We are a start-up that puts directed sound into museums: one visitor hears it, the next does not. We need a small tripod robot that pans and tilts a built-in round ultrasonic speaker, and the first units must reach users this season.

1. Quantity: 5 a year. The first two are due twelve weeks after order.
2. Travel: pan at least 130° each way; tilt at least 30° down and 80° up. Both axes must reach 360° a second.
3. Torque: at least 1.2 N m continuous about each axis, so that lead drag and off-centre trial heads do not stall it.
4. Aim: within 1° of the command, also after a restart, with no setting by hand.
5. Speaker: at least 180 of the 10 mm, 40 kHz emitters that we stock, on a face no more than 240 mm across. It takes a 3.5 mm audio jack and a 5.5 x 2.1 mm power plug at 12 V.
6. Size: no taller than 600 mm. Feet and moving parts stay within a 600 mm circle. Mass is 5 kg at most.
7. Floor: smooth, dry, indoors, with no fixings. Full torque must not tip the robot or slide it round. It stands behind a barrier, out of visitors' reach.
8. Supply: 24 V, 60 W in all, from our control box, which also gives 12 V and 5 V and holds two servo drives with encoder and home inputs. Cables come over the floor.
9. Service: belts, gears or whatever else wears in the drives must be replaceable on site with hand tools.
10. Cost: no more than €4,500 to build, bought parts included.
11. Maker: a small machine shop with a laser cutter. It cannot pay for moulds or dies, and one fitter builds each robot.

**Design reasoning**

**What the beam asks of the axes**

The speaker is light, so inertia hardly matters. The 1.2 N m and the 1° of aim set the drives. If both axes cross at the middle of the speaker, the beam turns about a fixed point and the head is nearly balanced. I put the crossing 397.5 mm above the floor.

At 12 mm pitch, the centres of 199 emitters fit within a radius of 88 mm. Screws and guard posts need a rim outside them, which makes the disc 216 mm across. Its driver board rides behind it, so only 12 V and audio have to reach the head, and the 40 kHz leads stay short.

**One arm instead of a fork**

A fork would hold the head at both sides and be stiffer. Round a 216 mm speaker it also needs a second arm, a second bearing support and a bridge, all of them milled or cut five times a year. One arm is cheaper.

The price is an overhung head. With about 0.5 kg on the pan axis, the inner tilt bearing is 123.5 mm away and the outer one 19 mm further. The inner one carries 4.9 N x 142.5 / 19 = 37 N, and up to 58 N more from the belt's pull. Even with the belt's preload, that is little for a 12 x 21 x 5 bearing, whose static rating is about 1 kN. The head hangs on a yoke of 4 mm aluminium 7075, screwed to a tongue on the tilt shaft.

**Belts instead of gearheads**

Planetary gearheads at this price have play of about 1°, which is the whole aim tolerance. Strain-wave gears have none, but two of them would take too much of the €4,500. Toothed belts are cheap and quiet, and can be tensioned.

For tilt, a single stage from a 0.15 N m motor would need at least 8:1. With a 14-tooth pinion that means 112 teeth, or 107 mm across, in a neck 42 mm wide inside. Two stages, 14 to 56 and 14 to 40 teeth, give 11.4:1.

For pan, a single 6:1 stage would just reach 1.2 N m with the motor at its full 0.2 N m. I accept a second belt there too. Stages of 14 to 72 and 18 to 56 give 16:1, and 1.2 N m then takes only 0.075 N m from the motor.

- Pan: at 2 A the motor gives 0.2 x 2/3 x 16 = 2.1 N m, or 2.0 after losses. The peak at 3 A is 3.0 N m.
- Tilt: at 2.3 A it gives 0.15 x 2.3/2.5 x 11.4 = 1.6 N m, or 1.5 after losses. The peak at 3.4 A is 2.2 N m.
- Speed: 360° a second asks 960 and 686 rpm of 3000 rpm motors.

The last belts carry the most. The pan belt pulls 3.0 N m / 26.7 mm = 112 N. At 20 N per millimetre of width a 6 mm belt would be at 93% of its limit, so I use 9 mm, good for 180 N. The long tilt belt pulls 2.2 N m / 19.1 mm = 115 N of the 120 N that 6 mm allows. I keep 6 mm there because it suits the stock 14-tooth pulley, and I limit the drive's current, but the last 4% can't cover preload and shocks.

The tilt pulley drives its shaft through a 3 mm key: 2.2 N m / 6 mm = 367 N on 7 x 1.2 mm, or 44 MPa. Pulley and shaft are aluminium 7075.

**Where the motors sit**

A tilt motor at the tilt axis would hang about 0.6 kg outside the neck. On the turret's deck it lies on the other side of the pan axis and balances part of the neck. The pan motor hangs under a block beside the hub, its lower end 49 mm above the floor.

Without a brake, an off-centre trial head would drop when power goes. The tilt motor therefore has a spring-applied brake built in, which makes it 30 mm longer and 0.17 kg heavier. It holds 0.18 x 11.4 = 2.1 N m at the tilt axis, well over the 1.2 N m asked. A stronger one could overload the long belt, which this one pulls with 2.1 N m / 19.1 mm = 110 N at its rated torque.

**A neck of two plates**

Two 5 mm side plates run in one piece from the turret to the tilt axis. Milled blocks between them hold the bearings. Dowels in holes reamed in one jig set the blocks' positions, so the screws only clamp. A large pulley stands out through a notch in both plates, which keeps the neck narrow.

The turret turns in two 20 x 32 x 7 bearings with centres 25 mm apart. The pan belt runs 16.5 mm above the upper one and loads it with 112 N x 41.5 / 25 = 186 N, plus its preload's share. The tilt drive's peak reaction can add 2.2 N m / 25 mm = 88 N.

**Leads, stops and home**

A slip ring would allow endless turning, which nobody asked for. Two 4 mm leads go up through the hollow pan axle, where a grommet in its head grips them. Their twist is taken below, by a slack loop of one lead on the floor and by the loose wires at the end of the other. The head's lead goes through the hollow tilt shaft in the same way.

Each axis therefore needs stops. A hardened pin runs in an arc groove and meets a polyurethane pad just past each end of travel. At a pan stall the pin presses with 3.0 N m / 21 mm = 143 N on 5 x 6.5 mm, about 4.4 MPa. On each axis a Hall switch that trips near the lower stop gives the encoder its zero after a restart.

**Standing on a smooth floor**

Three legs put rubber pads at a radius of 248 mm, so the nearest tipping edge is 124 mm from the axis. With the mass centred, 44 N x 124 mm = 5.5 N m resists tipping. With the centre 30 mm off, 4.1 N m is left against the 2.2 N m tilt peak. The 3.0 N m pan peak needs a friction coefficient of 3.0 / (44 x 0.248) = 0.275, which clean rubber should give.

Each leg has a milled tenon that sits in the hub, held by two M4 screws. A third of the weight at the pad pulls 15 N x 210 mm / 11 mm = 290 N on the pair.

**Five a year, without moulds or dies**

Castings and mouldings are out at this volume. The hub, legs, deck and blocks are milled from aluminium 6061 and the feet from acetal. Side plates, yoke and small flat parts are laser-cut. The pan axle and the 6 mm shafts are turned from stainless steel 303. Pulleys with special tooth counts are turned, then their teeth are milled with a groove that a stock cutter can make. The 14-tooth pulleys, belts, bearings and motors are bought. There are no full covers, which saves money and leaves most of each belt in reach.

**Assembly and a new belt**

The hub gets its bearings, legs and feet first, then the pan pulley with its axle. The motor block follows, and slides along the hub's face to tension the pan belt. The deck and tilt motor come next. The neck is built on the rear plate and closed by the front one, and the head is last. The neck, motor and sensor plugs have removable contacts, so leads pass the hollow shafts before their housings go on.

The long tilt belt works hardest. Its outer bearing blocks sit on their dowels by open forks and come off the shaft ends, the lower one with a puller because its bearing is bonded to the shaft, so this belt changes with both plates and the speaker in place.

**Check against the brief**

1. Quantity and date: to be tested. Everything is cut from stock or bought, but delivery times for motors and boards have yet to be asked.
2. Travel and speed: met. Pan is 150° each way, tilt 36° down to 90° up, both at 360° a second.
3. Torque: met, with 2.0 N m on pan and 1.5 N m on tilt.
4. Aim within 1°: to be tested. Belt stretch at 1.2 N m, still to be worked out, and the home switches decide it.
5. Speaker: met, with 199 emitters on 216 mm and both sockets on the driver board.
6. Size: met in height and circle. It is 506 mm tall at most, the feet reach a radius of 258 mm, and the neck's lead loop sweeps about 200 mm. Mass is estimated at 4.5 kg, which leaves 0.5 kg for the guards; it stays open until they are drawn and counted in.
7. Floor: to be tested. At the tilt peak 4.1 N m stands against 2.2, but a hard pan start also pushes the off-centre neck sideways. Sliding rests on a friction coefficient of at least 0.275, and running into a stop at full speed is untried. Both shocks must be calculated from the turret's mass and inertia, and gentler ramps or softer pads fitted if the feet can't hold them.
8. Supply: to be tested. At rated torque and full speed the axes take 12.6 and 9.4 W, the speaker up to 25 W and the open tilt brake 5 W, which leaves 8 W for losses. At peak torque the axes take 18.8 and 13.8 W, which makes 63 W before losses, so the drives must cap their joint power. The buyer has yet to say whether the control box can open the brake only once the tilt drive holds the head.
9. Service: met for belts and idlers. The pan belt needs the most dismantling, since the turret above it must come off. Pressed or bonded shafts are exchanged as units. That isn't shown for the pan countershaft: its bearings' keeper screw lies 5.5 mm under the 72-tooth pulley, which needs an access hole, or the unit must include the motor block.
10. Cost: not costed; the parts list has to be priced before release. Belts, one arm, laser-cut plates and the lack of full covers serve it; the tilt brake and the guards add to it.
11. Maker: met. No part needs a mould or die of its own, and circuit boards and anodising are ordered in.

The weak spots come from my trade-offs and stay open. The long tilt belt runs at 96% of its limit at peak: the peak current must come down, or a 9 mm belt needs wider pulleys and cheeks set further apart. The tilt brake acts through both tilt belts, so an off-centre trial head still drops if one of them breaks; only a brake or catch on the tilt shaft itself would prevent that. The need for belt guards is missed: the model has none and relies on the barrier. That stops visitors but not the staff who try out heads, so before the design is released, guards must cover the places where belts run onto pulleys, and they must come off with hand tools. Their shape and fixing have to be worked out round the tilt drive's 56-tooth pulley that stands out of the neck, the leads beside it, and the 1.5 mm between the 18-tooth pan pulley and the deck. Nothing holds the leads below the pan axle, so they need an anchor on a leg that leaves the slack loop and the loose wires free to twist, and the bearings' own shields are the only seals.

design.py (build123d, millimetres) builds the pieces and their assembly, and ends with product, the parts list, where each made piece names the folder of its shop programs. Its other words: bodies: what moves as one, the first standing still; joins: how the copies of a body hold; joints: a tree, each at 0 in the pose drawn; couples: gears, screws, belts and cables; cables: drawn only; order: each copy with the way it comes from, and how far; show: about six seconds of the product at work; yearly: how many are made in a year; spec: the ratings, loads, sizes and flows of such a product; drives: what moves each axis; tools: tool points with their payload. Part 1 of 3:

FILE: design.py
"""Sound-pointing robot: a belt-driven pan and tilt mount on a tripod, with a round ultrasonic array as its head."""

import functools
import math

from build123d import *


# ---- Pose
TRIPOD_TURN = 3.5  # of the base under the turret
ELEVATION = 13.5  # of the beam

# ---- Screws, dowels and edges
M3, M3_CLEAR, M3_CORE, M3_CBORE = 3, 3.4, 2.5, 6.5
M3_AF, M3_WASHER = 5.5, (7, 3.2, 0.5)  # ISO 7089 washer
M4, M4_CLEAR, M4_CORE, M4_CBORE = 4, 4.5, 3.3, 8
M4_AF, M4_NUT_H, M4_WASHER = 7, 5, (9, 4.3, 0.8)  # ISO 10511 nut, ISO 7089 washer
SHORT_TAP, LONG_TAP, M4_TAP, FOOT_TAP = (6.5, 7.5), (8.5, 9.5), (9.5, 11), (8.5, 10)  # depths of thread and of drill
DOWEL_D, DOWEL_L, DOWEL_HOLE = 3, 10, (6, 6.5)  # depths reamed and drilled
DOWEL_CORE = DOWEL_D - 0.1
LEAD_IN = 0.4
SLIP, PRESS = 0.02, 0.02  # play of a part that slides in, and interference of one that is pressed in
DOWEL_TIGHT, DOWEL_FREE, DOWEL_SLOT = DOWEL_D - PRESS, DOWEL_D + SLIP, DOWEL_D + 2 * SLIP  # pressed in, in a reamed hole, in a milled slot
DOWEL_SLOT_DEPTH, DOWEL_FLOAT = 5.5, 1  # a slot that only clocks a piece is this much longer each way
END_PLAY = 0.2  # behind a clip

# ---- Bearings: bore, outside, width, outside of the inner ring
PAN_BEARING = (20, 32, 7, 23.8)  # ISO 15 size 6804
TILT_BEARING = (12, 21, 5, 14.9)  # ISO 15 size 6801
SMALL_BEARING = (6, 15, 5, 8.9)  # ISO 15 size 696
SHOULDER = 1.25  # behind an outer ring

# ---- Hub
HUB_Z, HUB_H = 114, 25
HUB_LEG_FACE = 46  # from the pan axis
LEG_W = 38
HUB_FREE_FACE = HUB_LEG_FACE / 2 + LEG_W / 2 * math.sin(math.radians(60))
BOSS_D, BOSS_H = 66, 11
HUB_TOP = HUB_H + BOSS_H
LEG_ANGLES = (60, 180, 300)
PAN_SEAT_DEPTH = 32
RETAINER_D, RETAINER_T, RETAINER_LUG_D, RETAINER_ANGLES = 41, 3, 8, (15, 135, 255)  # its screws lie between the mortises

# ---- Legs and feet
LEG_SLOPE = 30
TOE_R, HEEL_R, KNEE = 257, 228, (58, 96)
LEG_RAIL, LEG_ROOT_R = 3.5, 5.5
LEG_WINDOWS = ((31, 80, 10), (86, 119, 8), (125, 150, 7), (156, 188, 6))  # from, to, corner radius; along the back
TENON_R, TENON_W, TENON_H = 21.5, 28, 12
TENON_SCREW_R, TENON_SCREW_Y = 26.5, 7  # near the tenon's tip, far from the edge that the leg pries on
MORTISE_R, MORTISE_CORNER, MORTISE_STEP, MORTISE_PLAY = 18, 3.5, 6, 0.1
FOOT_D, FOOT_H, FOOT_R = 52, 14, 238
FOOT_SCREW_Y, FOOT_CBORE = 10, 8
PAD_D, PAD_H, PAD_X, PAD_PROUD, SQUEEZE = 10, 6, 10, 1, 0.4  # a rubber pad grips the floor
FOOT_T = FOOT_H - PAD_PROUD

# ---- Belts and pulleys: 3GT; such a belt may pull 20 N for each mm of its width
PITCH, BELT_W, BELT_BACK, BELT_LAND = 3, 6, 0.9, 0.38
PAN_BELT_W, PAN_BELT_FACE = 9, 10
BELT_TOOTH = ((0.93, 0), (0.86, 0.41), (0.71, 0.77), (0.33, 1.1))  # half width, depth
GROOVE_W, GROOVE_DEPTH, TOOTH_EDGE, PULLEY_FACE = 1.8, 1.17, 0.25, 7  # the 3GT groove is one radius, that of a stock drill
SMALL_TEETH, CLUSTER_TEETH, PINION_TEETH, PAN_TEETH, COUNTER_TEETH, TILT_TEETH = 14, 72, 18, 56, 56, 40
PAN_MOTOR_BELT, PAN_BELT, TILT_MOTOR_BELT, TILT_BELT = 273, 264, 240, 366  # pitch lengths
SMALL_HUB_D, SMALL_HUB_L, SMALL_FLANGE_D, SMALL_FLANGE_T = 13, 7, 16, 0.8
SMALL_MID = SMALL_HUB_L + SMALL_FLANGE_T + PULLEY_FACE / 2  # from the hub's end to the belt's middle
SHAFT_D, FLAT_DEPTH, FLAT_L = 6, 0.5, 6
CLIP_GROOVE, CLIP_D, CLIP_T, CLIP_SLOT = 5, 11, 0.7, 0.75  # DIN 6799 size 5
CIRCLIP_GROOVE, CIRCLIP_SLOT, CIRCLIP_T = 5.7, 0.8, 0.7  # DIN 471 size 6
CIRCLIP_BACK, CIRCLIP_LUG, CIRCLIP_LUG_W, CIRCLIP_GAP, CIRCLIP_HOLE = 1.3, 2.7, 2.4, 1.5, 1.2
SET_SCREW_L, SET_SCREW_SINK, SET_SCREW_SINK_D = 4, 5, 3.1

# ---- Motors
MOTOR_D, MOTOR_PILOT_D, MOTOR_PILOT_H, MOTOR_PCD, MOTOR_TAP = 50, 14, 2, 38, 6  # pilot and threads
MOTOR_SHIELD, MOTOR_SEAM = 8, 0.4  # the front end shield meets the can in a seam
TILT_MOTOR_L, TILT_MOTOR_SHAFT, TILT_MOTOR_STUB = 84, 15, 13  # the brake takes 30 of its length
PAN_MOTOR_L, PAN_ENCODER_L, PAN_MOTOR_SHAFT = 70, 14, 22
MOTOR_SOCKET, MOTOR_SOCKET_AT, MOTOR_PLUG, MOTOR_PLUG_IN = (12, 14, 12), (28, -32), (7, 11, 16), 6  # on the tilt motor's rear side
COUPLING_D, COUPLING_L, COUPLING_X = 25, 30, 7

# ---- Pan motor mount: x along the hub's face, y out from the pan axis
MOUNT_ANGLE = 30
PAN_MOTOR_AT = (-29, 74)
MOUNT_WALL_R, MOUNT_BACK, MOUNT_END, MOUNT_FOOT = 28.5, 78, 55, 55
MOTOR_WELL_D, MOUNT_WEB, MOTOR_SLIDE = 52, 6, 1.5
MOUNT_SCREW_X, MOUNT_SCREW_PITCH, MOUNT_SCREW_L, MOUNT_DOWELS = 14, 12, 50, (-16, 2)
MOUNT_SLIDE, MOUNT_HOLE = 2.5, 9.5  # the mount slides this far each way on the hub's dowels, to tension the pan belt
CLAMP_PLATE = (13, 24, 4)  # covers the mount's wide holes
COUNTER_SEAT_DEPTH, KEEPER_OFFSET = 23, 10.75
TETHER_CLIP_AT, TETHER_D, TETHER_CLIP_T, TETHER_CLIP_REACH = (23, 50), 3, 1.2, -9

# ---- Pan pulley, axle and cluster pulley
PAN_PULLEY_Z, PAN_FACE, PAN_FLANGE_D = 151, 13, 55
PAN_NOSE_D, SPIGOT_D, SPIGOT_H = 23.5, 30, 2
PLATE_RELIEF = 0.6  # a step under each side plate, so that only the deck seats on the pulley
AXLE_BORE, AXLE_HEAD_D, AXLE_HEAD_H, AXLE_HEAD_Z, AXLE_END_Z = 14, 25, 3, 156, 103
AXLE_RING_H, AXLE_THREAD_L, AXLE_RELIEF = 4, 8, (18.4, 2)
AXLE_PRESS_L, AXLE_MOUTH = 10, 1  # its seat in the pulley, and the chamfer that eases the bore for the cables
LINER_BORE, LINER_L, LINER_FLANGE = 12, 9, (20, 1)  # the leads slide on this bush as they leave the axle
GROMMET_L, GROMMET_COLLAR, GROMMET_HOLES = 8, (18, 2), (-2.6, 2.6)  # grips both leads in the axle's head, so that no twist reaches the turret
LOCK_NUT_D, LOCK_NUT_H = 32, 6  # ISO 2982 size KM4, M20 x 1
DECK_SCREW_R, DECK_SCREW_ANGLES = 21, (30, 150, 210, 330)
DECK_DOWEL_AT = (DECK_SCREW_R, 0)  # clocks the deck on the pan pulley, in a radial slot
CLUSTER_Z, CLUSTER_H = 147, 17.5
CLUSTER_NECK_D = 8.5
PAN_MOTOR_BELT_Z = CLUSTER_Z + PULLEY_FACE / 2
PAN_BELT_Z = PAN_PULLEY_Z + PAN_FACE - PAN_BELT_FACE / 2

# ---- End stops and home switches
PAN_TRAVEL, TILT_TRAVEL, TILT_MIDDLE, OVERRUN = 150, 63, 27, 2  # each way from the middle
PAN_STOP_R, PAN_GROOVE, TILT_STOP_R, TILT_GROOVE = 21, (5.8, 7), 14.5, (4.6, 4.5)  # radius, and the groove's width and depth
PAN_PIN_D, TILT_PIN_D, STOP_PIN_L, PAN_PIN_OUT = 5, 4, 16, 7.5
PAN_BUFFER, TILT_BUFFER, BUFFER_GRIP = (7, 10), (5, 6), 0.2  # a polyurethane pad stands in each end of a groove: diameter, length
HOME_SHORT = 3  # each switch is on from its axis's lower stop to past this angle, so that homing always starts the same way
PAN_MAGNET_R, PAN_SENSOR_R, PAN_SENSOR_DROP = 22, 25.5, 2
SENSOR_SINK = 8  # in the cheek: its tip lies beside the magnet's track, where the field runs along it
SENSOR_D, SENSOR_L, MAGNET_D, MAGNET_H, GLUE_GAP = 4, 10, 4, 2, 0.1

# ---- Turret
DECK_Z, DECK_T, DECK_FROM, DECK_TO = 166, 6, -87, 69.5
DECK_EDGE_SCREWS = (13, 55)
DECK_EDGE_DOWELS = (27, 63)  # the first in a hole, the second in a slot
DECK_CBORE = 3.3
END_PLATE_X, END_PLATE_T = -86, 6
END_SCREW_Y, END_DOWEL_Y = 9, 19
MOTOR_Z, COUNTER_Z = 198, 257
MOTOR_X = END_PLATE_X + END_PLATE_T + TILT_MOTOR_L  # its front face
NECK_W, PLATE_T = 42, 5  # between the plates
BLOCK_T, CHEEK_T = 7, 8
PINION_BLOCK_X, PINION_BLOCK_SCREWS = (45.5, 66), (-22.5, 22.5)
PINION_BLOCK_H = 51.5
COUNTER_BLOCK_X, COUNTER_BLOCK_SCREWS, COUNTER_BLOCK_H = (90, 141.5), (-10.5, 10.5), 30
CHEEK_X, CHEEK_SCREWS, CHEEK_DOWEL, CHEEK_DROP = (125, 141), (-19, -3), -11, 24
FORK_DEPTH = 5  # cheeks and counter blocks sit on their dowels by forks, so that the outer ones slide off for a new belt
NECK_EDGE = CHEEK_X[1] + CHEEK_T / 2
LOW_BELT_X, LONG_BELT_X = 79.5, sum(CHEEK_X) / 2
COUNTER_PULLEY_W, COUNTER_HUB_D, COUNTER_HUB_L = 9, 16, 7
LONG_IDLER_Z, LOW_IDLER_Z = 315, 216  # each tilt belt has an idler of its own
IDLER_D, IDLER_W, IDLER_SIDE, IDLER_STUD = 19, 7, (11, 0.5), (14, 8)  # side plate; stud and its thread
BRACKET_L, BRACKET_H, BRACKET_SCREWS, BRACKET_SLOT, IDLER_SLOT_W = 23, 18, (-5, 5), (4, 11), 4.2
LEAD_CLIP, LEAD_CLIP_WALL, LEAD_CLIPS = (8, 10), 1.2, ((9.5, -1, MOTOR_Z), (9.5, 1, MOTOR_Z), (110, -1, 316))  # x, side, z; they keep the leads off coupling and belt

# ---- Side plates: x, z, corner radius
PLATE_CORNERS = ((5, 166, 1), (70, 166, 6), (145, 245, 8), (145, 400, 1), (121, 400, 1), (121, 366, 20), (86, 271, 10), (86, 232, 0),
                 (70, 232, 0), (70, 270, 2), (57, 270, 4), (31, 225, 12), (5, 225, 1))
PLATE_WINDOWS = (((14, 183, 3), (30, 183, 4), (40, 195, 3), (40, 203, 3), (28, 215, 4), (14, 215, 3)),
                 ((96, 206, 3), (136, 248, 3), (136, 266, 3), (96, 266, 3)),
                 ((98, 277, 3), (136, 277, 3), (136, 311, 3), (110, 311, 3)),
                 ((113, 321, 3), (136, 321, 3), (136, 360, 3), (127, 360, 3)))
NOTCH_END, NOTCH_END_D = (78, 232), 22
HORN_HOLES = ((60, 251), (62, 265))

# ---- Tilt shaft and collar
TILT_Z = 397.5
HEAD_HUB_D, HEAD_HUB_X, HEAD_HUB_L = 36, 110, 10
TILT_BORE, TILT_NOSE_D, TILT_NOSE_L = 6.5, 14.5, 1
KEY_W, KEY_L, KEY_SEAT, KEY_WAY = 3, 10, 1.8, 1.4  # DIN 6885 A 3 x 3: depths in the shaft and in the pulley
TONGUE_L, TONGUE_T, TONGUE_SCREW_X, TONGUE_SCREW_Y = 12, 4, 103, 8
CABLE_SLOT_W, CABLE_SLOT_DEPTH, YOKE_NOTCH_X = 6, 8, 97
COLLAR_D, COLLAR_T = 36, 7
LEAD_D, CABLE_GRIP_L = 4, 12  # a rubber sleeve grips the cable in the shaft's mouth

# ---- Head: x along the tilt axis, y up the disc, z backward
BOARD_T, BOARD_HOLE = 1.6, 3.2
DISC_D, DISC_BACK = 216, 3
DISC_SCREWS = ((0, 100), (0, -100), (94, 34), (94, -34))
DISC_POSTS = ((46, 88), (-46, 88), (-46, -88), (46, -88))
EMITTER_D, EMITTER_H, EMITTER_PITCH, EMITTER_PINS, EMITTER_FIELD_R = 10, 7, 12, 5, 88
ARRAY_PLUG_X, ARRAY_OUTLET_X = -99, -24  # the ends of the red pair, on the array and on the driver board
POST_L = 15
DISC_SPACER_L, DRIVER_SPACER_L, SPACER_D = 3, 8, 6
YOKE_T = 4
YOKE_BACK = DISC_BACK + DISC_SPACER_L + YOKE_T
YOKE_CORNERS = ((109.5, 15, 2), (101, 30, 10), (90, 61, 12), (-1, 109, 6), (-9, 98, 6), (61, 43, 5), (48, 26, 8), (16, 10, 8), (-13, 34, 5.5), (-22, 24, 5.5))
YOKE_CROTCH = (6, 0, 5)
YOKE_WINDOWS = (((19, 82, 2), (25, 90, 2), (38, 83, 2), (31, 73, 2)),
                ((38, 68, 3), (45, 79, 3), (65, 68, 3), (54, 55, 3)),
                ((66, 50, 3), (72, 64, 4), (87, 56, 4), (91, 44, 3), (73, 35, 2)),
                ((85, 8, 2), (98, 14, 2), (95, 27, 2), (85, 29, 2)))
YOKE_MIDDLE_WINDOW = ((30, -9, 4), (77, -17, 4), (77, 17, 4), (30, 9, 4))
DRIVER_X, DRIVER_L, DRIVER_W, DRIVER_HOLE_INSET = 33, 102, 60, 5
DRIVER_Z = YOKE_BACK + DRIVER_SPACER_L
DRIVER_HOLES = [(i * (DRIVER_L / 2 - DRIVER_HOLE_INSET), j * (DRIVER_W / 2 - DRIVER_HOLE_INSET)) for i in (-1, 1) for j in (-1, 1)]
POWER_SOCKET_X, AUDIO_SOCKET_X = -35, 29  # on the driver board
POWER_SOCKET, POWER_AXIS, POWER_BARREL = (9, 14.5, 11), 6.5, (5.5, 9.5)  # IEC 60130-10 barrel plug 5.5 x 2.1
POWER_PINS, POWER_PIN_HOLE = ((0, 13.7), (0, 7.7), (4.7, 10.7)), 1.6  # from its mouth
POWER_PIN_HOLES = [(POWER_SOCKET_X + x, y - DRIVER_W / 2) for x, y in POWER_PINS]
AUDIO_SOCKET, AUDIO_AXIS, AUDIO_BARREL = (12, 14, 10), 6.5, (3.5, 13)  # IEC 60603-11 jack plug 3.5
POWER_PLUG = ((0, 5.5), (24, 5.5), (38, 4.5), (58, 2.5))  # along the grip, radius
AUDIO_PLUG = ((0, 5), (18, 5.5), (30, 4.5), (50, 2.5))

# ---- Plugs on the cables
NECK_PLUG, NECK_PLUG_AT, NECK_PLUG_TURN = (17, 12, 14), (163, -35, 256), 30
SUPPLY_PLUG, SUPPLY_PLUG_AT, SUPPLY_PLUG_TURN = (10, 7, 7), (-74, 186, 26), 130
SENSOR_PLUG, TILT_SENSOR_PLUG_AT, PAN_SENSOR_PLUG_AT = (10, 6, 4), (105, -33, 224), (14, 78, -10)  # the second in the mount's frame
TETHER_PLUG_D, TETHER_PLUG_L = 15, 76
TETHER_PLUGS = (((-160, 180), 137), ((-116, 262), 133))  # middle, heading


# ================================================================ Belt geometry
def polar(r, angle, centre=(0, 0)):
    return centre[0] + r * math.cos(math.radians(angle)), centre[1] + r * math.sin(math.radians(angle))


def bearing_of(a, b):
    return math.degrees(math.atan2(b[1] - a[1], b[0] - a[0]))


def pitch_r(teeth):
    return teeth * PITCH / (2 * math.pi)


def tip_r(teeth):
    return pitch_r(teeth) - BELT_LAND


def groove_r(teeth):
    return tip_r(teeth) - GROOVE_DEPTH + GROOVE_W / 2


def solve(error, low, high):
    for _ in range(40):
        middle = (low + high) / 2
        low, high = (middle, high) if (error(middle) > 0) == (error(low) > 0) else (low, middle)
    return middle


class Belt:
    """The pitch line, anticlockwise round wheels (centre, radius); a wheel on the belt's back has a negative radius."""

    def __init__(self, *wheels):
        self.wheels, self.phase = wheels, 0
        pairs = list(zip(wheels, wheels[1:] + wheels[:1]))
        self.runs = [math.sqrt(math.dist(a, b) ** 2 - (p - q) ** 2) for (a, p), (b, q) in pairs]
        self.leaves = [bearing_of(a, b) - math.degrees(math.acos((p - q) / math.dist(a, b))) for (a, p), (b, q) in pairs]
        self.meets = self.leaves[-1:] + self.leaves[:-1]
        self.wraps = [math.radians(math.copysign(1, r) * (b - a) % 360) * abs(r) for (_, r), a, b in zip(wheels, self.meets, self.leaves)]
        self.starts = [sum(self.wraps[:i] + self.runs[:i]) for i in range(len(wheels))]
        self.length = sum(self.wraps + self.runs)

    def point(self, s, out, ahead=0):
        s %= self.length
        i = max(k for k, start in enumerate(self.starts) if start <= s)
        (centre, r), s = self.wheels[i], s - self.starts[i]
        angle = self.meets[i] + math.degrees(min(s, self.wraps[i]) / r)
        return polar(max(s - self.wraps[i], 0) + ahead, angle + 90, polar(r + out, angle, centre))

    def mesh(self, i, groove):
        """Slides the belt until its teeth sit in wheel i, which has a groove at that angle."""
        self.phase = (self.starts[i] + math.radians(groove - self.meets[i]) * self.wheels[i][1]) % PITCH
        return self

    def groove(self, i):
        return self.meets[i] + math.degrees((self.phase - self.starts[i]) % PITCH / self.wheels[i][1])


def centres(length, small, large):
    return solve(lambda c: Belt(((0, 0), pitch_r(small)), ((c, 0), pitch_r(large))).length - length, pitch_r(large), length)


# The pan belts, seen from above in the mount's frame.
MOUNT_TURN = TRIPOD_TURN + MOUNT_ANGLE
_motor, _near, _far = math.hypot(*PAN_MOTOR_AT), centres(PAN_BELT, PINION_TEETH, PAN_TEETH), centres(PAN_MOTOR_BELT, SMALL_TEETH, CLUSTER_TEETH)
PAN_COUNTER_AT = polar(_near, bearing_of((0, 0), PAN_MOTOR_AT) - math.degrees(math.acos((_motor**2 + _near**2 - _far**2) / (2 * _motor * _near))))
KEEPER_AT = polar(KEEPER_OFFSET, 0, PAN_COUNTER_AT)
MOTOR_SLIDE_ANGLE = bearing_of(PAN_MOTOR_AT, PAN_COUNTER_AT)
PAN_MOTOR_SCREWS = [polar(MOTOR_PCD / 2, MOTOR_SLIDE_ANGLE + a, PAN_MOTOR_AT) for a in (0, 90, 180, 270)]  # all clear of the belt
pan_belt = Belt(((0, 0), pitch_r(PAN_TEETH)), (PAN_COUNTER_AT, pitch_r(PINION_TEETH))).mesh(0, -MOUNT_TURN)
pan_motor_belt = Belt((PAN_COUNTER_AT, pitch_r(CLUSTER_TEETH)), (PAN_MOTOR_AT, pitch_r(SMALL_TEETH))).mesh(0, pan_belt.groove(1))

# The tilt belts, in y and z.
SCREW_SIDE = ELEVATION + 180  # where the tilt shaft has its key and flat
TILT_PIN_ANGLE = 90 - 180 - TILT_MIDDLE  # in the tilt pulley, from its keyway


def tensioned(length, upper, lower, idler_z):
    """The belt round two pulleys (height, teeth), with its idler pushed in until it is taut."""
    def path(y):
        return Belt(*[((0, z), pitch_r(teeth)) for z, teeth in (upper, lower)], ((y, idler_z), -IDLER_D / 2 - BELT_BACK))

    return path(solve(lambda y: path(y).length - length, *BRACKET_SLOT))


tilt_belt = tensioned(TILT_BELT, (TILT_Z, TILT_TEETH), (COUNTER_Z, SMALL_TEETH), LONG_IDLER_Z).mesh(0, SCREW_SIDE)
tilt_motor_belt = tensioned(TILT_MOTOR_BELT, (COUNTER_Z, COUNTER_TEETH), (MOTOR_Z, SMALL_TEETH), LOW_IDLER_Z).mesh(0, tilt_belt.groove(1))
IDLERS = [(x, *loop.wheels[2][0]) for x, loop in ((LONG_BELT_X, tilt_belt), (LOW_BELT_X, tilt_motor_belt))]
BRACKET_OFFSET = IDLER_W / 2 + IDLER_SIDE[1]  # from a belt's middle to its bracket


# Holes of the side plates, in x and z.
def plate_holes(deck, pinion, counter, cheek):
    blocks = ((PINION_BLOCK_X, MOTOR_Z, pinion), (COUNTER_BLOCK_X, COUNTER_Z, counter), (CHEEK_X, TILT_Z, cheek))
    return [(x, DECK_Z + DECK_T / 2) for x in deck] + [(x, axis + z) for pair, axis, heights in blocks for x in pair for z in heights]


PLATE_SCREWS = plate_holes(DECK_EDGE_SCREWS, PINION_BLOCK_SCREWS, COUNTER_BLOCK_SCREWS, CHEEK_SCREWS)
PLATE_DOWELS = plate_holes(DECK_EDGE_DOWELS, [0], [0], [CHEEK_DOWEL])  # tight in the plates only
BRACKET_HOLES = [(x + BRACKET_OFFSET + BLOCK_T / 2, z + k) for x, _, z in IDLERS for k in BRACKET_SCREWS]

# The level shafts, in x: ends, clip grooves and flats.
PINION_CLIPS = (PINION_BLOCK_X[0] - BLOCK_T / 2 - CLIP_SLOT, PINION_BLOCK_X[1] + BLOCK_T / 2 + END_PLAY)
COUNTER_CLIPS = (COUNTER_BLOCK_X[0] - BLOCK_T / 2 - CLIP_SLOT, COUNTER_BLOCK_X[1] + BLOCK_T / 2 + END_PLAY)
PINION_SET_X = LOW_BELT_X + SMALL_MID - SMALL_HUB_L / 2
COUNTER_PULLEY_X = LOW_BELT_X - COUNTER_PULLEY_W / 2 - COUNTER_HUB_L
COUNTER_SET_X = (COUNTER_PULLEY_X + COUNTER_HUB_L / 2, LONG_BELT_X - SMALL_MID + SMALL_HUB_L / 2)
PINION_SHAFT = (COUPLING_X + COUPLING_L - 12, LOW_BELT_X + SMALL_MID + 1)
COUNTER_SHAFT = (COUNTER_PULLEY_X - 1, COUNTER_CLIPS[1] + 2.5)
TILT_SHAFT = (HEAD_HUB_X - TONGUE_L, NECK_EDGE + TILT_NOSE_L + COLLAR_T)
COLLAR_SET_X = TILT_SHAFT[1] - COLLAR_T / 2
KEY_FLOOR = TILT_BEARING[0] / 2 - KEY_SEAT

UP = (Align.CENTER, Align.CENTER, Align.MIN)
DOWN = (Align.CENTER, Align.CENTER, Align.MAX)


# ================================================================ Sketches and features that pieces share
def outline(corners):
    """A polygon of (x, y, corner radius)."""
    with BuildSketch() as sketch:
        Polygon(*[c[:2] for c in corners], align=None)
        for x, y, radius in corners:
            if radius:
                fillet(sketch.vertices().sort_by_distance((x, y, 0))[0], radius)
    return sketch.sketch


def mirrored(corners):
    return tuple((x, -y, radius) for x, y, radius in reversed(corners))


def mouth(at, inward):
    """The place of a hole that starts at a point and runs that way."""
    return Location(Plane(origin=at, z_dir=-Vector(inward)))


def turned(profile):
    """A solid of revolution about z, from (radius, height) points."""
    with BuildPart() as piece:
        with BuildSketch(Plane.XZ):
            Polygon(*dict.fromkeys(((0, profile[0][1]), *profile, (0, profile[-1][1]))), align=None)
        revolve(axis=Axis.Z)
    return piece.part


@functools.cache
def blind_hole(d, core, depths):
    """A tapped or reamed hole down from z = 0, with the rest of its drilled hole and the drill's point."""
    full, deep = depths
    return turned(((0, -deep - 0.3 * core), (core / 2, -deep), (core / 2, -full), (d / 2, -full), (d / 2, 0)))


@functools.cache
def drilled(d, depth):
    return turned(((0, -depth - 0.3 * d), (d / 2, -depth), (d / 2, 0)))


def tapped_m3(depths=SHORT_TAP):
    return blind_hole(M3, M3_CORE, depths)


def tapped_m4(depths=M4_TAP):
    return blind_hole(M4, M4_CORE, depths)


def dowel_hole(d):
    return blind_hole(d, DOWEL_CORE, DOWEL_HOLE)


@functools.cache
def bearing_seat(bearing, depth, through):
    """A seat down from z = 0, with its lead-in and the hole through its shoulder."""
    r = bearing[1] / 2
    with BuildPart() as seat:
        with BuildSketch(Plane.XZ):
            Polygon((0, 0), (0, -through), (r - SHOULDER, -through), (r - SHOULDER, -depth), (r, -depth), (r, -LEAD_IN), (r + LEAD_IN, 0), align=None)
        revolve(axis=Axis.Z)
    return seat.part


@functools.cache
def toothed(teeth):
    """A pulley's section, with a groove on +x."""
    with BuildSketch() as section:
        Circle(tip_r(teeth))
        with PolarLocations(groove_r(teeth), teeth):
            Circle(GROOVE_W / 2, mode=Mode.SUBTRACT)
        fillet(section.vertices(), TOOTH_EDGE)
    return section.sketch


def buffer_angle(radius, travel, pin_d, buffer_d):
    """From the middle of a groove to its pads, which the pin meets just past each end of its travel."""
    return travel + OVERRUN + 2 * math.degrees(math.asin((pin_d + buffer_d) / 4 / radius))


def stop_groove(radius, middle, reach, width):
    """It runs on to the middle of each pad, so that the pin meets no metal while it squeezes one."""
    with BuildSketch() as groove:
        with BuildLine() as path:
            CenterArc((0, 0), radius, middle - reach, 2 * reach)
        SlotArc(path.edge(), width)
    return groove.sketch


def slot_between(a, b, width):
    with BuildSketch() as slot:
        SlotCenterPoint(((a[0] + b[0]) / 2, (a[1] + b[1]) / 2), b, width)
    return slot.sketch


def ring(outside, inside, height, edge=0.0):
    with BuildPart() as piece:
        Cylinder(outside / 2, height, align=UP)
        Hole(inside / 2)
        if edge:
            chamfer(piece.edges().filter_by(GeomType.CIRCLE), edge)
    return piece.part


def rims(piece, d):
    """The circular edges of that diameter, from the lowest up."""
    return piece.edges().filter_by(GeomType.CIRCLE).filter_by(lambda e: abs(2 * e.radius - d) < 0.005).sort_by(Axis.Z)


# ================================================================ Base
def hub_outline():
    side = math.degrees(math.atan2(LEG_W / 2, HUB_LEG_FACE))
    return outline([(*polar(math.hypot(LEG_W / 2, HUB_LEG_FACE), a + k * side), 0) for a in LEG_ANGLES for k in (-1, 1)])


def mortise(inner):
    """The pocket for a leg on +x, from that radius out past the hub's face."""
    half, outer = (TENON_W + MORTISE_PLAY) / 2, HUB_LEG_FACE + 10
    return outline(((inner, -half, MORTISE_CORNER), (outer, -half, MORTISE_CORNER), (outer, half, MORTISE_CORNER), (inner, half, MORTISE_CORNER)))


MORTISES = ((MORTISE_R, TENON_H), (HUB_LEG_FACE - LEG_ROOT_R - MORTISE_CORNER + 0.5, TENON_H + MORTISE_STEP))  # the second clears the tenon's root radius
TENON_SCREWS = [polar(y, a + 90, polar(TENON_SCREW_R, a)) for a in LEG_ANGLES for y in (-TENON_SCREW_Y, TENON_SCREW_Y)]
RETAINER_SCREWS = [polar(RETAINER_D / 2, a) for a in RETAINER_ANGLES]
MOUNT_SCREWS = [(MOUNT_SCREW_X, (HUB_H + k * MOUNT_SCREW_PITCH) / 2) for k in (-1, 1)]  # x, height
PAN_REACH = buffer_angle(PAN_STOP_R, PAN_TRAVEL, PAN_PIN_D, PAN_BUFFER[0])
PAN_BUFFERS = [polar(PAN_STOP_R, 180 + side * PAN_REACH) for side in (-1, 1)]


def on_mount_face(x, height):
    return (*polar(x, MOUNT_ANGLE, polar(HUB_FREE_FACE, MOUNT_ANGLE + 90)), height)


INTO_MOUNT_FACE = (*polar(1, MOUNT_ANGLE - 90), 0)


def make_hub():
    with BuildPart() as hub:
        extrude(hub_outline(), HUB_H)
        Cylinder(BOSS_D / 2, HUB_TOP, align=UP)
        with Locations(mouth((0, 0, 0), (0, 0, 1))):
            add(bearing_seat(PAN_BEARING, PAN_SEAT_DEPTH, HUB_TOP), mode=Mode.SUBTRACT)
        for inner, depth in MORTISES:
            with BuildSketch():
                with PolarLocations(0, 3, LEG_ANGLES[0]):
                    add(mortise(inner))
            extrude(amount=depth, mode=Mode.SUBTRACT)
        with Locations(*[mouth((*p, TENON_H), (0, 0, 1)) for p in TENON_SCREWS]):
            add(tapped_m4(), mode=Mode.SUBTRACT)
        with Locations(*[mouth((*p, 0), (0, 0, 1)) for p in RETAINER_SCREWS]):
            add(tapped_m3(LONG_TAP), mode=Mode.SUBTRACT)
        with Locations(*[mouth(on_mount_face(*p), INTO_MOUNT_FACE) for p in MOUNT_SCREWS]):
            add(tapped_m4(), mode=Mode.SUBTRACT)
        with Locations(*[mouth(on_mount_face(x, HUB_H / 2), INTO_MOUNT_FACE) for x in MOUNT_DOWELS]):
            add(dowel_hole(DOWEL_TIGHT), mode=Mode.SUBTRACT)
        with BuildSketch(Plane.XY.offset(HUB_TOP)):
            add(stop_groove(PAN_STOP_R, 180, PAN_REACH, PAN_GROOVE[0]))
        extrude(amount=-PAN_GROOVE[1], mode=Mode.SUBTRACT)
        with Locations(*[(*p, HUB_TOP) for p in PAN_BUFFERS]):
            Cylinder((PAN_BUFFER[0] - BUFFER_GRIP) / 2, PAN_BUFFER[1], align=DOWN, mode=Mode.SUBTRACT)
        with Locations((PAN_SENSOR_R, 0)):
            Hole((SENSOR_D + GLUE_GAP) / 2)
    return hub.part


def on_leg(r, z):
    """From radius and height to the leg's own frame, whose x runs down its back."""
    return polar(z - HUB_Z - HUB_H, LEG_SLOPE + 90, polar(r - HUB_LEG_FACE, LEG_SLOPE))


LEG_RISE = (*polar(1, LEG_SLOPE + 90), 0)


def leg_outline():
    toe_z = HUB_Z + HUB_H - (TOE_R - HUB_LEG_FACE) * math.tan(math.radians(LEG_SLOPE))
    corners = ((HUB_LEG_FACE, HUB_Z + HUB_H, 0), (HUB_LEG_FACE, HUB_Z + TENON_H, LEG_ROOT_R), (TENON_R, HUB_Z + TENON_H, 1), (TENON_R, HUB_Z, 1),
               (HUB_LEG_FACE, HUB_Z, LEG_ROOT_R), (*KNEE, 8), (HEEL_R, FOOT_H, 0), (TOE_R, FOOT_H, 0), (TOE_R, toe_z, 0))
    return outline([(*on_leg(r, z), radius) for r, z, radius in corners])


def leg_windows():
    (x0, y0), (x1, y1) = on_leg(*KNEE), on_leg(HEEL_R, FOOT_H)

    def belly(x):
        return y0 + (y1 - y0) * (x - x0) / (x1 - x0) + LEG_RAIL

    return [outline(((a, belly(a), r), (b, belly(b), r), (b, -LEG_RAIL, r), (a, -LEG_RAIL, r))) for a, b, r in LEG_WINDOWS]


def tenon_cheek(margin=4):
    """What comes off each side of the tenon."""
    low, high, inner = HUB_Z - margin, HUB_Z + HUB_H + margin, TENON_R - margin
    return outline([(*on_leg(r, z), 0) for r, z in ((inner, low), (HUB_LEG_FACE, low), (HUB_LEG_FACE, high), (inner, high))])


LEG_TENON_HOLES = [(*on_leg(TENON_SCREW_R, HUB_Z), y) for y in (-TENON_SCREW_Y, TENON_SCREW_Y)]
LEG_FOOT_HOLES = [(*on_leg(FOOT_R, FOOT_H), y) for y in (-FOOT_SCREW_Y, FOOT_SCREW_Y)]


def make_leg():
    with BuildPart() as leg:
        extrude(leg_outline(), LEG_W / 2, both=True)
        for window in leg_windows():
            extrude(window, LEG_W / 2, both=True, mode=Mode.SUBTRACT)
        with BuildSketch(Plane.XY.offset(TENON_W / 2), Plane.XY.offset(-LEG_W / 2)):
            add(tenon_cheek())
        extrude(amount=(LEG_W - TENON_W) / 2, mode=Mode.SUBTRACT)
        with Locations(*[mouth(p, LEG_RISE) for p in LEG_TENON_HOLES]):
            Hole(M4_CLEAR / 2, TENON_H + 1)
        with Locations(*[mouth(p, LEG_RISE) for p in LEG_FOOT_HOLES]):
            add(tapped_m4(FOOT_TAP), mode=Mode.SUBTRACT)
    return leg.part


def foot_outline():
    with BuildSketch() as sketch:
        Circle(FOOT_D / 2)
        with Locations((TOE_R - FOOT_R, 0)):
            Rectangle(FOOT_D, FOOT_D, align=(Align.MIN, Align.CENTER), mode=Mode.SUBTRACT)
        fillet(sketch.vertices().group_by(Axis.X)[-1], 2)
    return sketch.sketch


def make_foot():
    with BuildPart() as foot:
        extrude(foot_outline(), FOOT_T)
        with Locations(*[mouth((0, y, 0), (0, 0, 1)) for y in (-FOOT_SCREW_Y, FOOT_SCREW_Y)]):
            CounterBoreHole(M4_CLEAR / 2, M4_CBORE / 2, FOOT_CBORE)
        with Locations((PAD_X, 0)):
            Cylinder((PAD_D - SQUEEZE) / 2, PAD_H - PAD_PROUD, align=UP, mode=Mode.SUBTRACT)
    return foot.part


def retainer_outline():
    with BuildSketch() as sketch:
        Circle(RETAINER_D / 2)
        with Locations(*RETAINER_SCREWS):
            Circle(RETAINER_LUG_D / 2)
        Circle(PAN_BEARING[1] / 2 - SHOULDER, mode=Mode.SUBTRACT)
        with Locations(*RETAINER_SCREWS):
            Circle(M3_CLEAR / 2, mode=Mode.SUBTRACT)
    return sketch.sketch


def make_retainer():
    with BuildPart() as retainer:
        extrude(retainer_outline(), RETAINER_T)
    return retainer.part


# Outside, inside and length of the spacers between bearing rings
OUTER_SPACER = (PAN_BEARING[1] - 0.1, PAN_BEARING[1] - 3.5, PAN_SEAT_DEPTH - 2 * PAN_BEARING[2])
INNER_SPACER = (PAN_NOSE_D, PAN_BEARING[0] + 0.1, OUTER_SPACER[2])
AXLE_RING = (*INNER_SPACER[:2], AXLE_RING_H)
COUNTER_SPACER = (SMALL_BEARING[1] - 0.1, SMALL_BEARING[1] - 3, COUNTER_SEAT_DEPTH - 2 * SMALL_BEARING[2])


def make_outer_spacer():
    return ring(*OUTER_SPACER, 0.3)


def make_inner_spacer():
    return ring(*INNER_SPACER, 0.3)


def make_axle_ring():
    return ring(*AXLE_RING, 0.3)


def make_counter_spacer():
    return ring(*COUNTER_SPACER, 0.3)


def mount_outline():
    x, y = PAN_MOTOR_AT
    left, right, top, face = x - MOUNT_WALL_R, x + MOUNT_WALL_R, y + MOUNT_WALL_R, MOUNT_FOOT / 2
    rise = math.tan(math.radians(30))  # both flanks follow the legs
    return outline(((-face, HUB_FREE_FACE, 0), (face, HUB_FREE_FACE, 0), (MOUNT_END, HUB_FREE_FACE + (MOUNT_END - face) * rise, 4), (MOUNT_END, MOUNT_BACK, 8),
                    (right, MOUNT_BACK, 5.5), (right, top, 18), (left + 12, top, 14), (left, top - 16, 1), (left, HUB_FREE_FACE - (left + face) * rise, 1)))


def mount_slot():
    """The guide for the hub's dowels, on the mount's face."""
    return Plane.XZ.offset(-HUB_FREE_FACE) * slot_between((MOUNT_DOWELS[0] - MOUNT_SLIDE, HUB_H / 2), (MOUNT_DOWELS[1] + MOUNT_SLIDE, HUB_H / 2), DOWEL_SLOT)


def motor_slots():
    """The motor slides in these to tension its belt."""
    with BuildSketch() as slots:
        with Locations(PAN_MOTOR_AT):
            SlotCenterToCenter(MOTOR_SLIDE, MOTOR_PILOT_D + 0.1, MOTOR_SLIDE_ANGLE)
        with Locations(*PAN_MOTOR_SCREWS):
            SlotCenterToCenter(MOTOR_SLIDE, M3_CLEAR, MOTOR_SLIDE_ANGLE)
    return slots.sketch


def make_motor_mount():
    with BuildPart() as mount:
        extrude(mount_outline(), HUB_H)
        with Locations(PAN_MOTOR_AT):
            Cylinder(MOTOR_WELL_D / 2, HUB_H - MOUNT_WEB, align=UP, mode=Mode.SUBTRACT)
        extrude(motor_slots(), HUB_H, mode=Mode.SUBTRACT)
        with Locations((*PAN_COUNTER_AT, HUB_H)):
            add(bearing_seat(SMALL_BEARING, COUNTER_SEAT_DEPTH, HUB_H), mode=Mode.SUBTRACT)
        with Locations((*KEEPER_AT, HUB_H)):
            add(tapped_m3(), mode=Mode.SUBTRACT)
        with Locations(mouth((*TETHER_CLIP_AT, 0), (0, 0, 1))):
            add(tapped_m4(), mode=Mode.SUBTRACT)
        with Locations(*[mouth((x, MOUNT_BACK, z), (0, -1, 0)) for x, z in MOUNT_SCREWS]):
            Hole(MOUNT_HOLE / 2, MOUNT_BACK - HUB_FREE_FACE + 1)
        extrude(mount_slot(), DOWEL_SLOT_DEPTH, dir=(0, 1, 0), mode=Mode.SUBTRACT)
    return mount.part


def clamp_plate_outline():
    with BuildSketch() as sketch:
        RectangleRounded(*CLAMP_PLATE[:2], 2)
        with GridLocations(0, MOUNT_SCREW_PITCH, 1, 2):
            Circle(M4_CLEAR / 2, mode=Mode.SUBTRACT)
    return sketch.sketch


def make_clamp_plate():
    with BuildPart() as plate:
        extrude(clamp_plate_outline(), CLAMP_PLATE[2])
    return plate.part


# ================================================================ Pan drive
PAN_NOSE_L = PAN_PULLEY_Z - HUB_Z - PAN_SEAT_DEPTH
PAN_PULLEY_H = DECK_Z - PAN_PULLEY_Z
AXLE_WELL_D = AXLE_HEAD_D + 1
DECK_SEAT_W = NECK_W - 2 * PLATE_RELIEF
DECK_SCREWS = [polar(DECK_SCREW_R, a) for a in DECK_SCREW_ANGLES]
PAN_PIN_HOLE = (PAN_PIN_D - PRESS, PAN_PIN_D - 0.1, (9.5, 10.5))  # reamer, drill and their depths
PAN_MAGNET_AT = polar(PAN_MAGNET_R, PAN_TRAVEL - HOME_SHORT)


def make_pan_pulley():
    with BuildPart() as pulley:
        extrude(toothed(PAN_TEETH), PAN_FACE)
        Cylinder(PAN_NOSE_D / 2, PAN_NOSE_L, align=DOWN)
        with Locations((0, 0, PAN_FACE)):
            Cylinder(PAN_FLANGE_D / 2, PAN_PULLEY_H - PAN_FACE, align=UP)
        with Locations((0, 0, PAN_PULLEY_H)):
            Cylinder((SPIGOT_D - 2 * SLIP) / 2, SPIGOT_H, align=UP)
            with GridLocations(0, DECK_SEAT_W + PAN_FLANGE_D, 1, 2):
                Box(PAN_FLANGE_D, PAN_FLANGE_D, PLATE_RELIEF, align=DOWN, mode=Mode.SUBTRACT)
        with Locations((0, 0, PAN_PULLEY_H + SPIGOT_H)):
            CounterBoreHole(PAN_BEARING[0] / 2, AXLE_WELL_D / 2, DECK_Z + SPIGOT_H - AXLE_HEAD_Z)
        chamfer([rims(pulley, SPIGOT_D - 2 * SLIP)[-1], rims(pulley, PAN_BEARING[0])[-1]], LEAD_IN)
        with Locations(*[(*p, PAN_PULLEY_H) for p in DECK_SCREWS]):
            add(tapped_m3(LONG_TAP), mode=Mode.SUBTRACT)
        with Locations((*DECK_DOWEL_AT, PAN_PULLEY_H)):
            add(dowel_hole(DOWEL_TIGHT), mode=Mode.SUBTRACT)
        with Locations(mouth((-PAN_STOP_R, 0, 0), (0, 0, 1))):
            add(blind_hole(*PAN_PIN_HOLE), mode=Mode.SUBTRACT)
        with Locations(PAN_MAGNET_AT):
            Cylinder((MAGNET_D + GLUE_GAP) / 2, MAGNET_H, align=UP, mode=Mode.SUBTRACT)
    return pulley.part


AXLE_L = AXLE_HEAD_Z - AXLE_END_Z


def axle_profile():
    """Radius and height, from the threaded end to the head."""
    r, seat, relief, head = PAN_BEARING[0] / 2, (PAN_BEARING[0] - SLIP) / 2, AXLE_RELIEF[0] / 2, AXLE_HEAD_D / 2
    neck, tight, grip = AXLE_THREAD_L + AXLE_RELIEF[1], (PAN_BEARING[0] + 2 * PRESS) / 2, AXLE_L - AXLE_PRESS_L
    return ((r - 0.7, 0), (r, 0.7), (r, AXLE_THREAD_L), (relief, AXLE_THREAD_L), (relief, neck), (seat, neck), (seat, grip), (tight, grip), (tight, AXLE_L),
            (head, AXLE_L), (head, AXLE_L + AXLE_HEAD_H - LEAD_IN), (head - LEAD_IN, AXLE_L + AXLE_HEAD_H))


def make_pan_axle():
    with BuildPart() as axle:
        add(turned(axle_profile()))
        Hole(AXLE_BORE / 2)
        chamfer(rims(axle, AXLE_BORE), AXLE_MOUTH)
    return axle.part


def make_cluster_pulley():
    with BuildPart() as pulley:
        extrude(toothed(CLUSTER_TEETH), PULLEY_FACE)
        extrude(toothed(PINION_TEETH), CLUSTER_H)
        Hole(SHAFT_D / 2)
        chamfer(rims(pulley, SHAFT_D), LEAD_IN)
    return pulley.part


CLUSTER_NECK_L = CLUSTER_Z - HUB_Z - HUB_H
CLUSTER_CLIP = -COUNTER_SEAT_DEPTH - END_PLAY - CIRCLIP_SLOT
CLUSTER_SHAFT_END = CLUSTER_CLIP - 1.75


def cluster_shaft_profile():
    """z = 0 rests on the upper bearing; the pulley is pressed down to the neck."""
    journal, seat, top = (SHAFT_D - SLIP) / 2, (SHAFT_D + 1.5 * PRESS) / 2, CLUSTER_NECK_L + CLUSTER_H
    return ((journal - LEAD_IN, CLUSTER_SHAFT_END), (journal, CLUSTER_SHAFT_END + LEAD_IN), (journal, 0), (CLUSTER_NECK_D / 2, 0),
            (CLUSTER_NECK_D / 2, CLUSTER_NECK_L), (seat, CLUSTER_NECK_L), (seat, top - LEAD_IN), (seat - LEAD_IN, top))


def make_cluster_shaft():
    with BuildPart() as shaft:
        add(turned(cluster_shaft_profile()))
        with Locations((0, 0, CLUSTER_CLIP)):
            add(ring(SHAFT_D + 1, CIRCLIP_GROOVE, CIRCLIP_SLOT), mode=Mode.SUBTRACT)
    return shaft.part


# ================================================================ Turret and neck
def deck_outline():
    step, wide, narrow = MOTOR_X - 3.5, MOTOR_D / 2, NECK_W / 2
    half = ((DECK_TO, narrow, 0), (step, narrow, 3.9), (step, wide, 0), (DECK_FROM, wide, 0))
    return outline(half + mirrored(half))


END_SCREWS, END_DOWELS = ([(END_PLATE_X + END_PLATE_T / 2, side * y) for side in (-1, 1)] for y in (END_SCREW_Y, END_DOWEL_Y))


def deck_edge_holes(along):
    return [((x, side * NECK_W / 2, DECK_T / 2), (0, -side, 0)) for x in along for side in (-1, 1)]


def clocking_slot(x, y):
    return slot_between((x - DOWEL_FLOAT, y), (x + DOWEL_FLOAT, y), DOWEL_SLOT)


def deck_edge_slot(side):
    return Plane.XZ.offset(-side * NECK_W / 2) * clocking_slot(DECK_EDGE_DOWELS[1], DECK_T / 2)


def make_deck():
    with BuildPart() as deck:
        extrude(deck_outline(), DECK_T)
        Hole(SPIGOT_D / 2)
        chamfer(rims(deck, SPIGOT_D), LEAD_IN)
        with Locations(*[(*p, DECK_T) for p in DECK_SCREWS], *[mouth((*p, 0), (0, 0, 1)) for p in END_SCREWS]):
            CounterBoreHole(M3_CLEAR / 2, M3_CBORE / 2, DECK_CBORE, DECK_T)
        extrude(clocking_slot(*DECK_DOWEL_AT), DECK_T, mode=Mode.SUBTRACT)
        with Locations(*END_DOWELS):
            Hole(DOWEL_TIGHT / 2)
        with Locations(*[mouth(*hole) for hole in deck_edge_holes(DECK_EDGE_SCREWS)]):
            add(tapped_m3(), mode=Mode.SUBTRACT)
        with Locations(*[mouth(*hole) for hole in deck_edge_holes(DECK_EDGE_DOWELS[:1])]):
            add(dowel_hole(DOWEL_FREE), mode=Mode.SUBTRACT)
        for side in (-1, 1):
            extrude(deck_edge_slot(side), DOWEL_SLOT_DEPTH, dir=(0, -side, 0), mode=Mode.SUBTRACT)
    return deck.part


def arch(width, drop):
    """Round above the origin and square below it."""
    with BuildSketch() as sketch:
        Circle(width / 2)
        Rectangle(width, drop, align=(Align.CENTER, Align.MAX))
    return sketch.sketch


END_PLATE_DROP = MOTOR_Z - DECK_Z - DECK_T
END_PLATE_HOLES, END_PLATE_DOWELS = ([((y, -END_PLATE_DROP, END_PLATE_T / 2), (0, 1, 0)) for _, y in places] for places in (END_SCREWS, END_DOWELS))
MOTOR_SCREWS = [polar(MOTOR_PCD / 2, a) for a in (0, 90, 180, 270)]


def make_end_plate():
    with BuildPart() as plate:
        extrude(arch(MOTOR_D, END_PLATE_DROP), END_PLATE_T)
        Hole((MOTOR_PILOT_D + SLIP) / 2)
        with Locations(*MOTOR_SCREWS):
            Hole(M3_CLEAR / 2)
        with Locations(*[mouth(*hole) for hole in END_PLATE_HOLES]):
            add(tapped_m3(LONG_TAP), mode=Mode.SUBTRACT)
        with Locations(*[mouth(*hole) for hole in END_PLATE_DOWELS]):
            add(dowel_hole(DOWEL_FREE), mode=Mode.SUBTRACT)
    return plate.part


def plate_outline():
    with BuildSketch() as sketch:
        add(outline(PLATE_CORNERS))
        with Locations(NOTCH_END):
            Circle(NOTCH_END_D / 2, mode=Mode.SUBTRACT)
        for window in PLATE_WINDOWS:
            add(outline(window), mode=Mode.SUBTRACT)
    return sketch.sketch


def side_plate(screws):
    with BuildPart() as plate:
        extrude(plate_outline(), PLATE_T)
        with Locations(*screws, *HORN_HOLES):
            Hole(M3_CLEAR / 2)
        with Locations(*PLATE_DOWELS):
            Hole(DOWEL_TIGHT / 2)
    return plate.part


def make_front_plate():
    return side_plate(PLATE_SCREWS)


def make_rear_plate():
    return side_plate(PLATE_SCREWS + BRACKET_HOLES)


def edge_holes(heights, thickness):
    """Where holes enter both ends of a cross block, and the way they run."""
    return [((side * NECK_W / 2, y, thickness / 2), (-side, 0, 0)) for side in (-1, 1) for y in heights]


def forks(height):
    """An open slot in each end of a cross block, right through its thickness."""
    return [slot_between((side * (NECK_W / 2 - FORK_DEPTH), height), (side * (NECK_W / 2 + DOWEL_D), height), DOWEL_SLOT) for side in (-1, 1)]


def cross_block(sketch, thickness, bearing, screws, dowels=(), slots=()):
    with BuildPart() as block:
        extrude(sketch, thickness)
        for slot in slots:
            extrude(slot, thickness, mode=Mode.SUBTRACT)
        with Locations((0, 0, thickness)):
            add(bearing_seat(bearing, bearing[2], thickness), mode=Mode.SUBTRACT)
        with Locations(*[mouth(*hole) for hole in edge_holes(screws, thickness)]):
            add(tapped_m3(), mode=Mode.SUBTRACT)
        for hole in edge_holes(dowels, thickness):
            with Locations(mouth(*hole)):
                add(dowel_hole(DOWEL_FREE), mode=Mode.SUBTRACT)
    return block.part


def oblong(width, height):
    with BuildSketch() as sketch:
        Rectangle(width, height)
    return sketch.sketch


def make_pinion_block():
    return cross_block(oblong(NECK_W, PINION_BLOCK_H), BLOCK_T, SMALL_BEARING, PINION_BLOCK_SCREWS, [0])


def make_counter_block():
    return cross_block(oblong(NECK_W, COUNTER_BLOCK_H), BLOCK_T, SMALL_BEARING, COUNTER_BLOCK_SCREWS, slots=forks(0))


CHEEK_SENSOR = ((0, -CHEEK_DROP, CHEEK_T / 2), (0, 1, 0))
TILT_REACH = buffer_angle(TILT_STOP_R, TILT_TRAVEL, TILT_PIN_D, TILT_BUFFER[0])
TILT_BUFFERS = [polar(TILT_STOP_R, 90 + side * TILT_REACH) for side in (-1, 1)]

def make_cheek():
    with BuildPart() as cheek:
        add(cross_block(arch(NECK_W, CHEEK_DROP), CHEEK_T, TILT_BEARING, CHEEK_SCREWS, slots=forks(CHEEK_DOWEL)))
        extrude(stop_groove(TILT_STOP_R, 90, TILT_REACH, TILT_GROOVE[0]), TILT_GROOVE[1], dir=(0, 0, 1), mode=Mode.SUBTRACT)
        with Locations(*TILT_BUFFERS):
            Cylinder((TILT_BUFFER[0] - BUFFER_GRIP) / 2, TILT_BUFFER[1], align=UP, mode=Mode.SUBTRACT)
        with Locations(mouth(*CHEEK_SENSOR)):
            add(drilled(SENSOR_D + GLUE_GAP, SENSOR_SINK), mode=Mode.SUBTRACT)
    return cheek.part


BRACKET_EDGE_HOLES = [((NECK_W / 2, y, BLOCK_T / 2), (-1, 0, 0)) for y in BRACKET_SCREWS]


def bracket_outline():
    half = ((NECK_W / 2, BRACKET_H / 2, 0), (NECK_W / 2 - BRACKET_L, BRACKET_H / 2, 6))
    return outline(half + mirrored(half))


def bracket_slot():
    return slot_between((BRACKET_SLOT[0], 0), (BRACKET_SLOT[1], 0), IDLER_SLOT_W)


def make_idler_bracket():
    with BuildPart() as bracket:
        extrude(bracket_outline(), BLOCK_T)
        extrude(bracket_slot(), BLOCK_T, mode=Mode.SUBTRACT)
        with Locations(*[mouth(*hole) for hole in BRACKET_EDGE_HOLES]):
            add(tapped_m3(), mode=Mode.SUBTRACT)
    return bracket.part


# ================================================================ Tilt drive
def level_shaft(ends, clips, flats):
    """z = 0 at its left end; the flats face +x."""
    with BuildPart() as shaft:
        Cylinder((SHAFT_D - SLIP) / 2, ends[1] - ends[0], align=UP)
        chamfer(shaft.edges().filter_by(GeomType.CIRCLE), LEAD_IN)
        with Locations(*[(0, 0, x - ends[0]) for x in clips]):
            add(ring(SHAFT_D + 1, CLIP_GROOVE, CLIP_SLOT), mode=Mode.SUBTRACT)
        with Locations(*[(SHAFT_D / 2, 0, x - ends[0]) for x in flats]):
            Box(2 * FLAT_DEPTH, SHAFT_D, FLAT_L, mode=Mode.SUBTRACT)
    return shaft.part


def make_pinion_shaft():
    return level_shaft(PINION_SHAFT, PINION_CLIPS, [PINION_SET_X])


def make_counter_shaft():
    return level_shaft(COUNTER_SHAFT, COUNTER_CLIPS, COUNTER_SET_X)


@functools.cache
def set_screw_hole(outside_r, sink=0):
    """A tapped hole along +x from the axis; its outer end is opened out."""
    with BuildPart() as hole:
        Cylinder(M3 / 2, outside_r + 1, rotation=(0, 90, 0), align=UP)
        if sink:
            with Locations((outside_r + 1, 0, 0)):
                add(drilled(SET_SCREW_SINK_D, sink + 1), rotation=(0, 90, 0))
    return hole.part


def make_counter_pulley():
    with BuildPart() as pulley:
        Cylinder(COUNTER_HUB_D / 2, COUNTER_HUB_L, align=UP)
        with BuildSketch(Plane.XY.offset(COUNTER_HUB_L)):
            add(toothed(COUNTER_TEETH))
        extrude(amount=COUNTER_PULLEY_W)
        Hole(SHAFT_D / 2)
        chamfer([*rims(pulley, SHAFT_D), rims(pulley, COUNTER_HUB_D)[0]], LEAD_IN)
        with Locations((0, 0, COUNTER_HUB_L / 2)):
            add(set_screw_hole(COUNTER_HUB_D / 2), mode=Mode.SUBTRACT)
    return pulley.part


TILT_PIN_AT, TILT_MAGNET_AT = polar(TILT_STOP_R, TILT_PIN_ANGLE), polar(-TILT_STOP_R, TILT_PIN_ANGLE + TILT_TRAVEL - HOME_SHORT)
KEY_WAY_R = TILT_BEARING[0] / 2 + KEY_WAY


def make_tilt_pulley():
    with BuildPart() as pulley:
        extrude(toothed(TILT_TEETH), PULLEY_FACE)
        Hole(TILT_BEARING[0] / 2)
        chamfer(rims(pulley, TILT_BEARING[0]), LEAD_IN)
        Box(KEY_WAY_R, KEY_W + SLIP, PULLEY_FACE, align=(Align.MIN, Align.CENTER, Align.MIN), mode=Mode.SUBTRACT)
        with Locations((0, 0, PULLEY_FACE / 2)):
            add(set_screw_hole(tip_r(TILT_TEETH), SET_SCREW_SINK), mode=Mode.SUBTRACT)
        with Locations(TILT_PIN_AT):
            Hole((TILT_PIN_D - PRESS) / 2)
        with Locations(TILT_MAGNET_AT):
            Cylinder((MAGNET_D + GLUE_GAP) / 2, MAGNET_H, align=UP, mode=Mode.SUBTRACT)
    return pulley.part


def make_collar():
    with BuildPart() as collar:
        Cylinder(COLLAR_D / 2, COLLAR_T, align=UP)
        Cylinder(TILT_NOSE_D / 2, TILT_NOSE_L, align=DOWN)
        Hole(TILT_BEARING[0] / 2)
        chamfer([*rims(collar, COLLAR_D), *rims(collar, TILT_BEARING[0])], LEAD_IN)
        with Locations((0, 0, COLLAR_T / 2)):
            add(set_screw_hole(COLLAR_D / 2, SET_SCREW_SINK), mode=Mode.SUBTRACT)
    return collar.part


TILT_SHAFT_L = TILT_SHAFT[1] - TILT_SHAFT[0]
TONGUE_HOLES = [((YOKE_BACK + TONGUE_T, y, TONGUE_SCREW_X - TILT_SHAFT[0]), (-1, 0, 0)) for y in (-TONGUE_SCREW_Y, TONGUE_SCREW_Y)]


def tilt_shaft_profile():
    hub, journal, back = HEAD_HUB_D / 2, (TILT_BEARING[0] - SLIP) / 2, TONGUE_L + HEAD_HUB_L
    return ((hub, 0), (hub, back - LEAD_IN), (hub - LEAD_IN, back), (TILT_NOSE_D / 2, back), (TILT_NOSE_D / 2, back + TILT_NOSE_L),
            (journal, back + TILT_NOSE_L), (journal, TILT_SHAFT_L - LEAD_IN), (journal - LEAD_IN, TILT_SHAFT_L))


def key_outline():
    """On the floor of its seat in the tilt shaft."""
    middle, half = LONG_BELT_X - TILT_SHAFT[0], (KEY_L - KEY_W) / 2
    return Plane.YZ.offset(KEY_FLOOR) * slot_between((0, middle - half), (0, middle + half), KEY_W)
